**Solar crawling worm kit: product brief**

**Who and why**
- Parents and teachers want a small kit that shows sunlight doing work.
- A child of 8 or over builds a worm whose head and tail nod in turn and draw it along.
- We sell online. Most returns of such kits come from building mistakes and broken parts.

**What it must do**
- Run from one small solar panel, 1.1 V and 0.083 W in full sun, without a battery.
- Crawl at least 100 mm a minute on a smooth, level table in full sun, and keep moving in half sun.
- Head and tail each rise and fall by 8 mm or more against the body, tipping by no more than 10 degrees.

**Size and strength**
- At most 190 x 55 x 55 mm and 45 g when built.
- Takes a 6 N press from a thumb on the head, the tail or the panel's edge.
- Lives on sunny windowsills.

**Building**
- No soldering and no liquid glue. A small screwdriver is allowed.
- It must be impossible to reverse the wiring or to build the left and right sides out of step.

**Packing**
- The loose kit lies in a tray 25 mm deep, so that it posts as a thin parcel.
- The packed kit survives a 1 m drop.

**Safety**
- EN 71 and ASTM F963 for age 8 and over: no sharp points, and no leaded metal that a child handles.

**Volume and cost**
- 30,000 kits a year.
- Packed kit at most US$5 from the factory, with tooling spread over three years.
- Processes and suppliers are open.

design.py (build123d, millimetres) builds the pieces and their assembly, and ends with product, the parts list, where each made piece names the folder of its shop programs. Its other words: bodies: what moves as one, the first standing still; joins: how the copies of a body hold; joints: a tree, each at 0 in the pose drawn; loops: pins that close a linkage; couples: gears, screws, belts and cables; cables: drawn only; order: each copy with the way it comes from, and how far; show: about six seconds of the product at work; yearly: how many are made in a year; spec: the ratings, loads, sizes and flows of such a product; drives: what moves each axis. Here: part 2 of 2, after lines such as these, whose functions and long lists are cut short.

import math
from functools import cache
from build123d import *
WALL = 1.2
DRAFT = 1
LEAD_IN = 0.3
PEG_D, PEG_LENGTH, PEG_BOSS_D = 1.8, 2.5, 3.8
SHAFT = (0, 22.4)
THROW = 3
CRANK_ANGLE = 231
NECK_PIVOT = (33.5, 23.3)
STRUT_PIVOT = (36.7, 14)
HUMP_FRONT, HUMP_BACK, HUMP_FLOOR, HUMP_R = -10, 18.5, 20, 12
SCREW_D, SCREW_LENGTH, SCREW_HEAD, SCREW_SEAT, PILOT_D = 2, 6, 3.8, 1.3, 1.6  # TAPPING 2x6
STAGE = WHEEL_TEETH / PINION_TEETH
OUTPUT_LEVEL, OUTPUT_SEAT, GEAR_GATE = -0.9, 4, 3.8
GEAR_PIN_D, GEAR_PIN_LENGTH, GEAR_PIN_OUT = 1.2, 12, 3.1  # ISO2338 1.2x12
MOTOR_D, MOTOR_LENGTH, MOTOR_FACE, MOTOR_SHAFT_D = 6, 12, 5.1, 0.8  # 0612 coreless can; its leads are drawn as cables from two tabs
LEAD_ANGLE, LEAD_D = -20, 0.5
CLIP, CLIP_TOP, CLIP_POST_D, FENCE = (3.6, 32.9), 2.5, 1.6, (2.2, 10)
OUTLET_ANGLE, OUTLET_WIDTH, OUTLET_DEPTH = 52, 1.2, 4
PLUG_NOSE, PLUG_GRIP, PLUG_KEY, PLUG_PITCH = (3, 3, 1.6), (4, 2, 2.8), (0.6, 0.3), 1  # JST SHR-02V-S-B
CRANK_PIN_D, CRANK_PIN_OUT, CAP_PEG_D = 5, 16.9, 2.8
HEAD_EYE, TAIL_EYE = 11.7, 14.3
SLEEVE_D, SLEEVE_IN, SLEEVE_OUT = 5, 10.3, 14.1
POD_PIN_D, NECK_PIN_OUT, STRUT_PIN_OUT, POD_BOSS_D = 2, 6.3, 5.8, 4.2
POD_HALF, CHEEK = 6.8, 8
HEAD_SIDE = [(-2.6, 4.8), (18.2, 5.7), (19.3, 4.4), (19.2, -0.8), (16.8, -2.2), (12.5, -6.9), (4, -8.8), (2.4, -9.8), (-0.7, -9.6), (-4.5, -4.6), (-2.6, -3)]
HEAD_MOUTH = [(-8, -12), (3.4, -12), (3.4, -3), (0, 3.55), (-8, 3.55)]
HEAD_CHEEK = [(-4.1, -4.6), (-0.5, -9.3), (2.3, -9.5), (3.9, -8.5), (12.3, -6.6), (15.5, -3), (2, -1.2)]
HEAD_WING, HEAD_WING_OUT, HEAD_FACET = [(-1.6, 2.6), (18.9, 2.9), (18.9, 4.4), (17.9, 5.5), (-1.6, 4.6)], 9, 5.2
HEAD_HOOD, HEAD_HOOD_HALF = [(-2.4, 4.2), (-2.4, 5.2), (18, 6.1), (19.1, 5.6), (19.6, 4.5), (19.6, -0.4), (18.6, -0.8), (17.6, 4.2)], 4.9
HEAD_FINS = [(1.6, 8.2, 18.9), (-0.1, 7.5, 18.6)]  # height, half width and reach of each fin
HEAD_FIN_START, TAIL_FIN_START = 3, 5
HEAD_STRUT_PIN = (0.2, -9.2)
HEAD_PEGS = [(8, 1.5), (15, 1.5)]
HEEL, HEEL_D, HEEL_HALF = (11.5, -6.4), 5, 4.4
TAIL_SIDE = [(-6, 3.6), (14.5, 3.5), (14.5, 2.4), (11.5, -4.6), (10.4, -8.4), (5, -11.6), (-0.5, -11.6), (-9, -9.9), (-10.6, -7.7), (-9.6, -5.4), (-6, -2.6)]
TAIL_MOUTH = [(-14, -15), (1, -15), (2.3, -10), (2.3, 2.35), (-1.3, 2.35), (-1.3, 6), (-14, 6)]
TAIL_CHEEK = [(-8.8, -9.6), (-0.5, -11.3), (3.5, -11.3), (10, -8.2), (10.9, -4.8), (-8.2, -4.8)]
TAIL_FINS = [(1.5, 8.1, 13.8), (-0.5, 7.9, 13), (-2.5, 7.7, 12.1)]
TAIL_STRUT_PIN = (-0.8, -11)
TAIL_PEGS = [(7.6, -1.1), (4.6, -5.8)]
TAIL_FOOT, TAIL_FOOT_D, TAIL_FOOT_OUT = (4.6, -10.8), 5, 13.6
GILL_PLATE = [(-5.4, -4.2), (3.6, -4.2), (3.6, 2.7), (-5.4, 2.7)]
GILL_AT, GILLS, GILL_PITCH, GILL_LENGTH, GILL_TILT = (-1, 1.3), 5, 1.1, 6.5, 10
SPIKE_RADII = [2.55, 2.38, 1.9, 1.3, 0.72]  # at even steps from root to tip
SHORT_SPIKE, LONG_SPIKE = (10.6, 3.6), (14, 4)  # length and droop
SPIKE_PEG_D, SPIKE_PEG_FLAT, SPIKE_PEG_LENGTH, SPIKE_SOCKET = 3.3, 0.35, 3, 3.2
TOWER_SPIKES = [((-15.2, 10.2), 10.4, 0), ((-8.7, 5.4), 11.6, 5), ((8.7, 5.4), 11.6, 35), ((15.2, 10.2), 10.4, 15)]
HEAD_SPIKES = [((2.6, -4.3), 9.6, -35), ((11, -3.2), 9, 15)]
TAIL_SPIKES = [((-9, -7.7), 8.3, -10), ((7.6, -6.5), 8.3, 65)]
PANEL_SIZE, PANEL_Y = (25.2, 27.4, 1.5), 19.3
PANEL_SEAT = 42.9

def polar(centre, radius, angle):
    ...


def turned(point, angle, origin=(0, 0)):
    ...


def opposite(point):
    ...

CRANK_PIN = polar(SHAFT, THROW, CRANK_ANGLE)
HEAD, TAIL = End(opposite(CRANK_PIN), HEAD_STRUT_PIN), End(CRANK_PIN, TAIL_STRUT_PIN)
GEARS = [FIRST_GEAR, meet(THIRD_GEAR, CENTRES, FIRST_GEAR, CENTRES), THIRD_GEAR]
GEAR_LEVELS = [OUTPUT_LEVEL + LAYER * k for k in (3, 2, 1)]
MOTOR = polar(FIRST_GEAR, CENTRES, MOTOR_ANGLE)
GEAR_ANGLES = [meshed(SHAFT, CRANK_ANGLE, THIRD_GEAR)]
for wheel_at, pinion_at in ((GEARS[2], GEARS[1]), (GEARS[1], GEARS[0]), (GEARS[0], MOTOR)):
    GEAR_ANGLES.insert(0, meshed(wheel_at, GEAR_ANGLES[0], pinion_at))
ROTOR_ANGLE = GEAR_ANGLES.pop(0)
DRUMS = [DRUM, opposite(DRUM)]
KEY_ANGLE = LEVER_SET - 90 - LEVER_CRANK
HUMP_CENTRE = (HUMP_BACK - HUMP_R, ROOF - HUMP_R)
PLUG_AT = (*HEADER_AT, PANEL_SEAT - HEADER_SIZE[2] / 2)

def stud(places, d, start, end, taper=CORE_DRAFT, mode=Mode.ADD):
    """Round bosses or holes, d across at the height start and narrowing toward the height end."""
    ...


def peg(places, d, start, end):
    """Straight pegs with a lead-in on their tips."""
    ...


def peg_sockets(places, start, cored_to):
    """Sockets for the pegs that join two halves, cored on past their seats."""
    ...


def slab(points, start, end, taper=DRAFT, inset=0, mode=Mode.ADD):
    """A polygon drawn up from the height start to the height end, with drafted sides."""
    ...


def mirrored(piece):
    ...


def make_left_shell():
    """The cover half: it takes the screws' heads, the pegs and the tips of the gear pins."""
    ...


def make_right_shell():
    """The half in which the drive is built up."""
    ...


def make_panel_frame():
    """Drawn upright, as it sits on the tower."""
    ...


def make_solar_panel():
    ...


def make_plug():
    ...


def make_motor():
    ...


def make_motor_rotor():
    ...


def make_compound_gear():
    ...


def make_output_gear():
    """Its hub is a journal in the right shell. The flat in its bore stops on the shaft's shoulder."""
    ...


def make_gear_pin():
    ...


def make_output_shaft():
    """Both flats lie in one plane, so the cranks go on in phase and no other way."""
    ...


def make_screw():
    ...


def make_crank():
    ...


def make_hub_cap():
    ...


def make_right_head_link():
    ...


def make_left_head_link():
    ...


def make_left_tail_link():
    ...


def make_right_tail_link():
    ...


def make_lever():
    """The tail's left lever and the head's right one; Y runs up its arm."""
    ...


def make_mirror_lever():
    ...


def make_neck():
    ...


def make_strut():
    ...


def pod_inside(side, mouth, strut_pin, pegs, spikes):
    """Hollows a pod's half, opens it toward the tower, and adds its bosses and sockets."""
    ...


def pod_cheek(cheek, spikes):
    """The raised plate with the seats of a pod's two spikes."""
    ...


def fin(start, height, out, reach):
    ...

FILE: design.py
@cache
def head_half():
    (back, brow), (nose, crown) = HEAD_SIDE[:2]
    ridge = Vector(nose - back, crown - brow, 0)
    with BuildPart() as part:
        slab(HEAD_SIDE, 0, POD_HALF)
        # The hood falls in a facet to a wing on each side, with two fins under it
        slab(HEAD_WING, POD_HALF - 1, HEAD_WING_OUT, 3)
        split(bisect_by=Plane((back, brow - 0.1, HEAD_FACET), x_dir=ridge, z_dir=Vector(0, -1.25, HEAD_WING_OUT - HEAD_FACET).cross(ridge)), keep=Keep.BOTTOM)
        # A raised band runs along the hood and down the nose
        slab(HEAD_HOOD, 0, HEAD_HOOD_HALF, 2)
        for row in HEAD_FINS:
            fin(HEAD_FIN_START, *row)
        stud([(0, 0)], POD_BOSS_D, POD_HALF - 0.1, CHEEK - 0.3, 15)
        pod_cheek(HEAD_CHEEK, HEAD_SPIKES)
        # The head walks on a round heel, which keeps its spikes off the floor
        with BuildPart() as heel:
            stud([HEEL], HEEL_D, 0, HEEL_HALF)
            fillet(heel.edges().group_by(Axis.Z)[-1], 0.6)
        pod_inside(HEAD_SIDE, HEAD_MOUTH, HEAD_STRUT_PIN, HEAD_PEGS, HEAD_SPIKES)
        with BuildSketch():
            with Locations((HEEL[0], HEEL[1] + WALL)):
                SlotCenterToCenter(2 * WALL, HEEL_D - 2 * WALL, rotation=90)
        extrude(amount=HEEL_HALF - WALL, taper=DRAFT, mode=Mode.SUBTRACT)
    return part.part


@cache
def tail_half():
    with BuildPart() as part:
        slab(TAIL_SIDE, 0, POD_HALF)
        for row in TAIL_FINS:
            fin(TAIL_FIN_START, *row)
        slab(GILL_PLATE, POD_HALF - 0.1, POD_HALF + 0.6, 15)
        for k in range(GILLS):
            with Locations(Location((GILL_AT[0], GILL_AT[1] - GILL_PITCH * k, POD_HALF + 0.55), GILL_TILT)):
                Cylinder(0.42, GILL_LENGTH, rotation=(0, 90, 0))
        pod_cheek(TAIL_CHEEK, TAIL_SPIKES)
        with BuildPart() as foot:
            stud([TAIL_FOOT], TAIL_FOOT_D, 0, TAIL_FOOT_OUT)
            fillet(foot.edges().group_by(Axis.Z)[-1], 0.6)
        pod_inside(TAIL_SIDE, TAIL_MOUTH, TAIL_STRUT_PIN, TAIL_PEGS, TAIL_SPIKES)
        stud([TAIL_FOOT], TAIL_FOOT_D - 2 * WALL, 0, TAIL_FOOT_OUT - WALL, mode=Mode.SUBTRACT)
    return part.part


def with_pegs(half, places):
    with BuildPart() as part:
        add(half)
        peg(places, PEG_D, 0, -PEG_LENGTH)
    return part.part


def with_sockets(half, places):
    with BuildPart() as part:
        add(half)
        peg_sockets(places, 0, PEG_LENGTH + 1.3)
    return part.part


def make_right_head_shell():
    return with_pegs(head_half(), HEAD_PEGS)


def make_left_head_shell():
    return mirrored(with_sockets(head_half(), HEAD_PEGS))


def make_left_tail_shell():
    return with_sockets(tail_half(), TAIL_PEGS)


def make_right_tail_shell():
    return mirrored(with_pegs(tail_half(), TAIL_PEGS))


def spike(length, droop):
    """A claw along Z that curves toward -Y, on a peg with a flat."""
    with BuildPart() as part:
        for k, radius in enumerate(SPIKE_RADII):
            t = k / (len(SPIKE_RADII) - 1)
            with BuildSketch(Plane((0, -droop * t * t, (length - 0.15) * t), x_dir=(0, length, 1.6 * droop * t), z_dir=(0, -1.6 * droop * t, length))):
                Circle(radius)
        loft()
        fillet(part.faces().sort_by(Axis.Z)[-1].edges(), 0.62)
        with BuildSketch():
            Circle(SPIKE_PEG_D / 2)
            with Locations((0, SPIKE_PEG_D - SPIKE_PEG_FLAT)):
                Rectangle(SPIKE_PEG_D, SPIKE_PEG_D, mode=Mode.SUBTRACT)
        extrude(amount=-SPIKE_PEG_LENGTH)
        chamfer(part.edges().group_by(Axis.Z)[0], LEAD_IN)
        fillet(part.faces().filter_by(Plane.XY).sort_by(Axis.Z)[1].inner_wires()[0].edges(), 0.25)
    return part.part


@cache
def make_short_spike():
    return spike(*SHORT_SPIKE)


@cache
def make_long_spike():
    return spike(*LONG_SPIKE)


# Places

ABOUT = Rot(0, 0, 180)  # turns the tail's layout into the head's
OVER = Rot(180, 0, 0)  # turns a piece onto the other flank


def placed(at=(0, 0), angle=0, out=0):
    return Location(Plane.YZ) * Pos(*at, out) * Rot(0, 0, angle)


def spike_pair(body, at, out, roll):
    """A spike on each flank, curving down and turned by roll toward the body's +X."""
    return [body * Pos(*at, out) * Rot(0, 0, roll), body * Pos(*at, -out) * Rot(0, 0, roll) * Rot(0, 180, 0)]


def point(at, x=0, way=1):
    return [x, way * at[0], at[1]]


if __name__ == "__main__":
    head, tail = ABOUT * placed(HEAD.neck_pin, HEAD.pod_angle), placed(TAIL.neck_pin, TAIL.pod_angle)
    head_lever, tail_lever = ABOUT * placed(NECK_PIVOT, HEAD.neck_angle + KEY_ANGLE), placed(NECK_PIVOT, TAIL.neck_angle + KEY_ANGLE)
    head_link, tail_link = ABOUT * placed(opposite(CRANK_PIN), HEAD.link_angle), placed(CRANK_PIN, TAIL.link_angle)
    crank = placed(SHAFT, CRANK_ANGLE)
    short_seats = [*((placed(), seat) for seat in TOWER_SPIKES), (head, HEAD_SPIKES[0]), (tail, TAIL_SPIKES[0])]
    short_spikes = [place for body, seat in short_seats for place in spike_pair(body, *seat)]
    long_spikes = [*spike_pair(head, *HEAD_SPIKES[1]), *spike_pair(tail, *TAIL_SPIKES[1])]
    assembly = Compound(children=[
        placed() * make_right_shell(),  # Right shell-1
        placed() * make_left_shell(),  # Left shell-1
        *[placed(at, 0, SCREW_SEAT) * make_screw() for at in DRUMS],  # Screw
        Location() * make_panel_frame(),  # Panel frame-1
        Pos(0, PANEL_Y, PANEL_SEAT) * make_solar_panel(),  # Solar panel-1
        Pos(*PLUG_AT) * make_plug(),  # Plug-1
        placed(MOTOR, LEAD_ANGLE, MOTOR_FACE) * make_motor(),  # Motor-1
        placed(MOTOR, ROTOR_ANGLE, MOTOR_FACE) * make_motor_rotor(),  # Motor rotor-1
        *[placed(at, 0, z + GEAR_PIN_OUT - GEAR_PIN_LENGTH) * make_gear_pin() for at, z in zip(GEARS, GEAR_LEVELS)],  # Gear pin
        *[placed(at, angle, z) * make_compound_gear() for at, angle, z in zip(GEARS, GEAR_ANGLES, GEAR_LEVELS)],  # Compound gear
        crank * Pos(0, 0, OUTPUT_LEVEL) * make_output_gear(),  # Output gear-1
        crank * make_output_shaft(),  # Output shaft-1
        *[crank * side * make_crank() for side in (Location(), OVER)],  # Crank
        *[crank * side * Pos(THROW, 0, CRANK_PIN_OUT) * make_hub_cap() for side in (Location(), OVER)],  # Hub cap
        head_link * make_left_head_link(),  # Left head link-1
        head_link * make_right_head_link(),  # Right head link-1
        tail_link * make_left_tail_link(),  # Left tail link-1
        tail_link * make_right_tail_link(),  # Right tail link-1
        *[place * make_lever() for place in (head_lever, tail_lever)],  # Lever
        *[place * make_mirror_lever() for place in (head_lever, tail_lever)],  # Mirror lever
        *[way * placed(NECK_PIVOT, end.neck_angle) * make_neck() for way, end in ((ABOUT, HEAD), (Location(), TAIL))],  # Neck
        *[way * placed(STRUT_PIVOT, end.strut_angle) * make_strut() for way, end in ((ABOUT, HEAD), (Location(), TAIL))],  # Strut
        head * make_left_head_shell(),  # Left head shell-1
        head * make_right_head_shell(),  # Right head shell-1
        tail * make_left_tail_shell(),  # Left tail shell-1
        tail * make_right_tail_shell(),  # Right tail shell-1
        *[place * make_short_spike() for place in short_spikes],  # Short spike
        *[place * make_long_spike() for place in long_spikes],  # Long spike
    ])

BLUE, ORANGE = "#0a74cc plastic", "#ff8c1e plastic"
MOTOR_NAME = "coreless DC motor 6 x 12, 1.2 V 10 mA, with 8-tooth pinion and leads"
ACROSS, LEFT, RIGHT, UP = [1, 0, 0], [1, 0, 0], [-1, 0, 0], [0, 0, 1]
ENDS = (("head", HEAD, -1, 1), ("tail", TAIL, 1, 2))
SPIKE_SEATS = {
    **{f"Short spike-{k}": "Left shell-1" if k % 2 else "Right shell-1" for k in range(1, 9)},
    "Short spike-9": "Right head shell-1", "Short spike-10": "Left head shell-1", "Short spike-11": "Left tail shell-1", "Short spike-12": "Right tail shell-1",
    "Long spike-1": "Right head shell-1", "Long spike-2": "Left head shell-1", "Long spike-3": "Left tail shell-1", "Long spike-4": "Right tail shell-1",
}


def made(names, finish, material="ABS", **more):
    return {name: {"folder": name.lower().replace(" ", "_"), "material": material, "finish": finish, **more} for name in names}


def lead(side):
    """From a tab on the motor, along the fence, out through the hump and in a slack loop to the plug."""
    x, way, out = MOTOR_FACE - MOTOR_LENGTH - 0.7, [0, *polar((0, 0), 1, LEAD_ANGLE)], [0, *polar((0, 0), 1, OUTLET_ANGLE)]
    along, in_clip = [0, 1, 0], CLIP[1] + side * LEAD_D / 2
    plug_x, plug_y = PLUG_AT[0] + side * PLUG_PITCH / 2, PLUG_AT[1] - PLUG_GRIP[1]
    return [["tower", at, heading] for at, heading in (
        *((point(turned((reach, 0.55 * side), LEAD_ANGLE, MOTOR), x), way) for reach in (1.1, 3.6)),
        ([-5.2, FENCE[0] - 1, in_clip], [0.2, 1, 0]),
        ([-4.8, CLIP[0], in_clip], along),
        ([-3.6, FENCE[1] - 1, in_clip], [0.2, 1, 0]),
        *((point(turned((HUMP_R + r, side * LEAD_D / 2), OUTLET_ANGLE, HUMP_CENTRE), LEAD_D - OUTLET_DEPTH + 0.2), out) for r in (-1.6, 0.4)),
        ([plug_x + 1.4, plug_y - 8, 38.8], [-0.3, 1, 0]),
        ([plug_x, plug_y - 4.5, 39.6], [0, 1, 0.7]),
        ([plug_x, plug_y - 0.5, PLUG_AT[2]], along),
        ([plug_x, plug_y + 1, PLUG_AT[2]], along),
    )]


def put(*copies, way=LEFT, travel=30):
    return {"put": list(copies), "from": way, "travel": travel}


product = {
    "name": "Solar crawling worm",
    "yearly": 30000,
    "pieces": {
        **made(["Right shell", "Left shell", "Crank", "Hub cap", "Neck", "Strut"], BLUE),
        **made(["Lever", "Mirror lever"], BLUE, "PC"),
        **made(["Left head shell", "Right head shell", "Left tail shell", "Right tail shell"], BLUE),
        **made(["Panel frame", "Left head link", "Right head link", "Left tail link", "Right tail link", "Short spike", "Long spike"], ORANGE),
        **made(["Compound gear", "Output gear"], "white plastic", "acetal (POM)"),
        **made(["Output shaft"], "nickel", "cold-heading steel C10C"),
        "Screw": {"bought": f"TAPPING {SCREW_D}x{SCREW_LENGTH}"},
        "Gear pin": {"bought": f"ISO2338 {GEAR_PIN_D}x{GEAR_PIN_LENGTH}"},
        "Solar panel": {"bought": "solar panel 1.1 V 75 mA, with a two-pole JST SH header and adhesive tape underneath", "finish": "black plastic", "material": "FR4", "grams": 2},
        "Plug": {"bought": "JST SHR-02V-S-B keyed two-pole plug, 1 A, supplied crimped to the leads", "finish": "white plastic", "material": "PA6", "grams": 0.05},
        "Motor": {"bought": MOTOR_NAME, "finish": "nickel", "material": "steel", "grams": 1.3},
        "Motor rotor": {"bought": MOTOR_NAME, "finish": "white plastic", "material": "acetal (POM)", "grams": 0.2},
    },
    "bodies": {
        "tower": ["Right shell-1"],
        "crank": ["Output shaft-1", "Output gear-1", "Crank-1", "Crank-2", "Hub cap-1", "Hub cap-2"],
        **{f"gear {k}": [f"Compound gear-{k}"] for k in (1, 2, 3)},
        "rotor": ["Motor rotor-1"],
        **{f"{side.lower()} {name} link": [f"{side} {name} link-1"] for name, *_ in ENDS for side in ("Left", "Right")},
        **{f"{name} neck": [f"Neck-{k}", f"Lever-{k}", f"Mirror lever-{k}"] for name, _, _, k in ENDS},
        **{f"{name} strut": [f"Strut-{k}"] for name, _, _, k in ENDS},
        **{name: [f"Left {name} shell-1", f"Right {name} shell-1", *(s for s, seat in SPIKE_SEATS.items() if name in seat)] for name, *_ in ENDS},
    },
    "joins": [
        ["Left shell-1", "Right shell-1", "press"],
        *[[f"Gear pin-{k}", "Right shell-1", "press"] for k in (1, 2, 3)],
        ["Motor-1", "Right shell-1", "press"],
        ["Plug-1", "Solar panel-1", "press"],
        ["Solar panel-1", "Panel frame-1", "glue"],  # the panel's own adhesive tape
        ["Output gear-1", "Output shaft-1", "press"],
        *[[f"Crank-{k}", "Output shaft-1", "press"] for k in (1, 2)],
        *[[f"Hub cap-{k}", f"Crank-{k}", "press"] for k in (1, 2)],
        *[[f"{lever}-{k}", f"Neck-{k}", "press"] for lever in ("Lever", "Mirror lever") for k in (1, 2)],
        *[[f"Left {name} shell-1", f"Right {name} shell-1", "press"] for name, *_ in ENDS],
        *[[s, seat, "press"] for s, seat in SPIKE_SEATS.items()],
    ],
    "joints": [
        {"name": "crank", "type": "hinge", "on": "tower", "moves": "crank", "at": point(SHAFT), "axis": ACROSS},
        *[{"name": f"gear {k}", "type": "hinge", "on": "tower", "moves": f"gear {k}", "at": point(at, z), "axis": ACROSS} for k, at, z in zip((1, 2, 3), GEARS, GEAR_LEVELS)],
        {"name": "rotor", "type": "hinge", "on": "tower", "moves": "rotor", "at": point(MOTOR, MOTOR_FACE), "axis": ACROSS},
        *[joint for name, end, way, _ in ENDS for joint in (
            {"name": f"{name} neck", "type": "hinge", "on": "tower", "moves": f"{name} neck", "at": point(NECK_PIVOT, 0, way), "axis": ACROSS},
            {"name": f"{name} strut", "type": "hinge", "on": "tower", "moves": f"{name} strut", "at": point(STRUT_PIVOT, 0, way), "axis": ACROSS},
            {"name": name, "type": "hinge", "on": f"{name} neck", "moves": name, "at": point(end.neck_pin, 0, way), "axis": ACROSS},
            *({"name": f"{side} {name} link", "type": "hinge", "on": "crank", "moves": f"{side} {name} link", "at": point(CRANK_PIN, x * TAIL_EYE), "axis": ACROSS} for side, x in (("left", 1), ("right", -1))),
        )],
    ],
    "loops": [loop for name, end, way, _ in ENDS for loop in (
        *({"between": [f"{side} {name} link", f"{name} neck"], "at": point(end.lever_pin, x * (SLEEVE_IN + SLEEVE_OUT) / 2, way), "axis": ACROSS} for side, x in (("left", 1), ("right", -1))),
        {"between": [f"{name} strut", name], "at": point(end.strut_pin, 0, way), "axis": ACROSS},
    )],
    "couples": [
        {"follows": "gear 3", "drive": "crank", "ratio": -STAGE, "between": ["Compound gear-3", "Output gear-1"]},
        {"follows": "gear 2", "drive": "gear 3", "ratio": -STAGE, "between": ["Compound gear-2", "Compound gear-3"]},
        {"follows": "gear 1", "drive": "gear 2", "ratio": -STAGE, "between": ["Compound gear-1", "Compound gear-2"]},
        {"follows": "rotor", "drive": "gear 1", "ratio": -STAGE, "between": ["Motor rotor-1", "Compound gear-1"]},
    ],
    # The motor runs free on 10 mA, gives 0.02 mN m at 10,000 rpm on about 32 mA, and stalls at 0.06 mN m on the panel's 75 mA.
    # Four stages of 4 : 1 pass on two thirds of it. These are estimates for a motor of this size
    "drives": [{"joint": "crank", "by": ["Motor-1", "Motor rotor-1"], "rated": 0.0034, "peak": 0.01, "speed": 234}],
    # One rail: the solar panel, 1.1 V and 75 mA. Its header feeds the motor (1.2 V, 10 mA) through pole 1 of the keyed plug (1 A) and the red lead;
    # the black lead returns to pole 2. There is no driver, switch or sensor: shading the panel stops the worm.
    "cables": [{"d": LEAD_D, "finish": "red plastic", "through": lead(1)}, {"d": LEAD_D, "finish": "black plastic", "through": lead(-1)}],
    "order": [
        {"put": ["Right shell-1"]},
        put("Gear pin-1", "Gear pin-2", "Gear pin-3"),
        put("Motor-1", "Motor rotor-1"),
        {"group": "output", "steps": [{"put": ["Output shaft-1"]}, put("Output gear-1")]},
        put("@output"),
        *[put(f"Compound gear-{k}") for k in (3, 2, 1)],
        put("Panel frame-1", travel=45),
        put("Strut-1", "Strut-2"),
        put("Left shell-1"),
        put("Screw-1", "Screw-2"),
        put("Solar panel-1", way=UP),
        {"put": ["Plug-1"], "path": [[0, -PLUG_NOSE[1] - 0.4, 0], [0, 0, -4], [-30, 0, 0]]},
        *[put(copy, way=way) for k, side, way in ((1, "Left", LEFT), (2, "Right", RIGHT)) for copy in (f"Crank-{k}", f"{side} head link-1", f"{side} tail link-1", f"Hub cap-{k}")],
        put("Neck-1", way=[0, -1, 1]), put("Lever-1", way=RIGHT), put("Mirror lever-1"),
        put("Neck-2", way=[0, 1, 0.3], travel=50), put("Lever-2"), put("Mirror lever-2", way=RIGHT),
        *[step for name, *_ in ENDS for step in (put(f"Right {name} shell-1", way=RIGHT), put(f"Left {name} shell-1"))],
        put(*(s for s, seat in SPIKE_SEATS.items() if "Left" in seat)),
        put(*(s for s, seat in SPIKE_SEATS.items() if "Right" in seat), way=RIGHT),
    ],
    # Head heel and tail foot lift the tower about 2 mm, carry it 3 mm head first, set it down, and reach forward again in turn.
    "show": [{"move": {"crank": 1440}, "seconds": 6.2, "steady": True}],
    "spec": {"size": [165, 44.4, 49], "grams": 34.5, "volts": 1.1, "watts": 0.083},
}
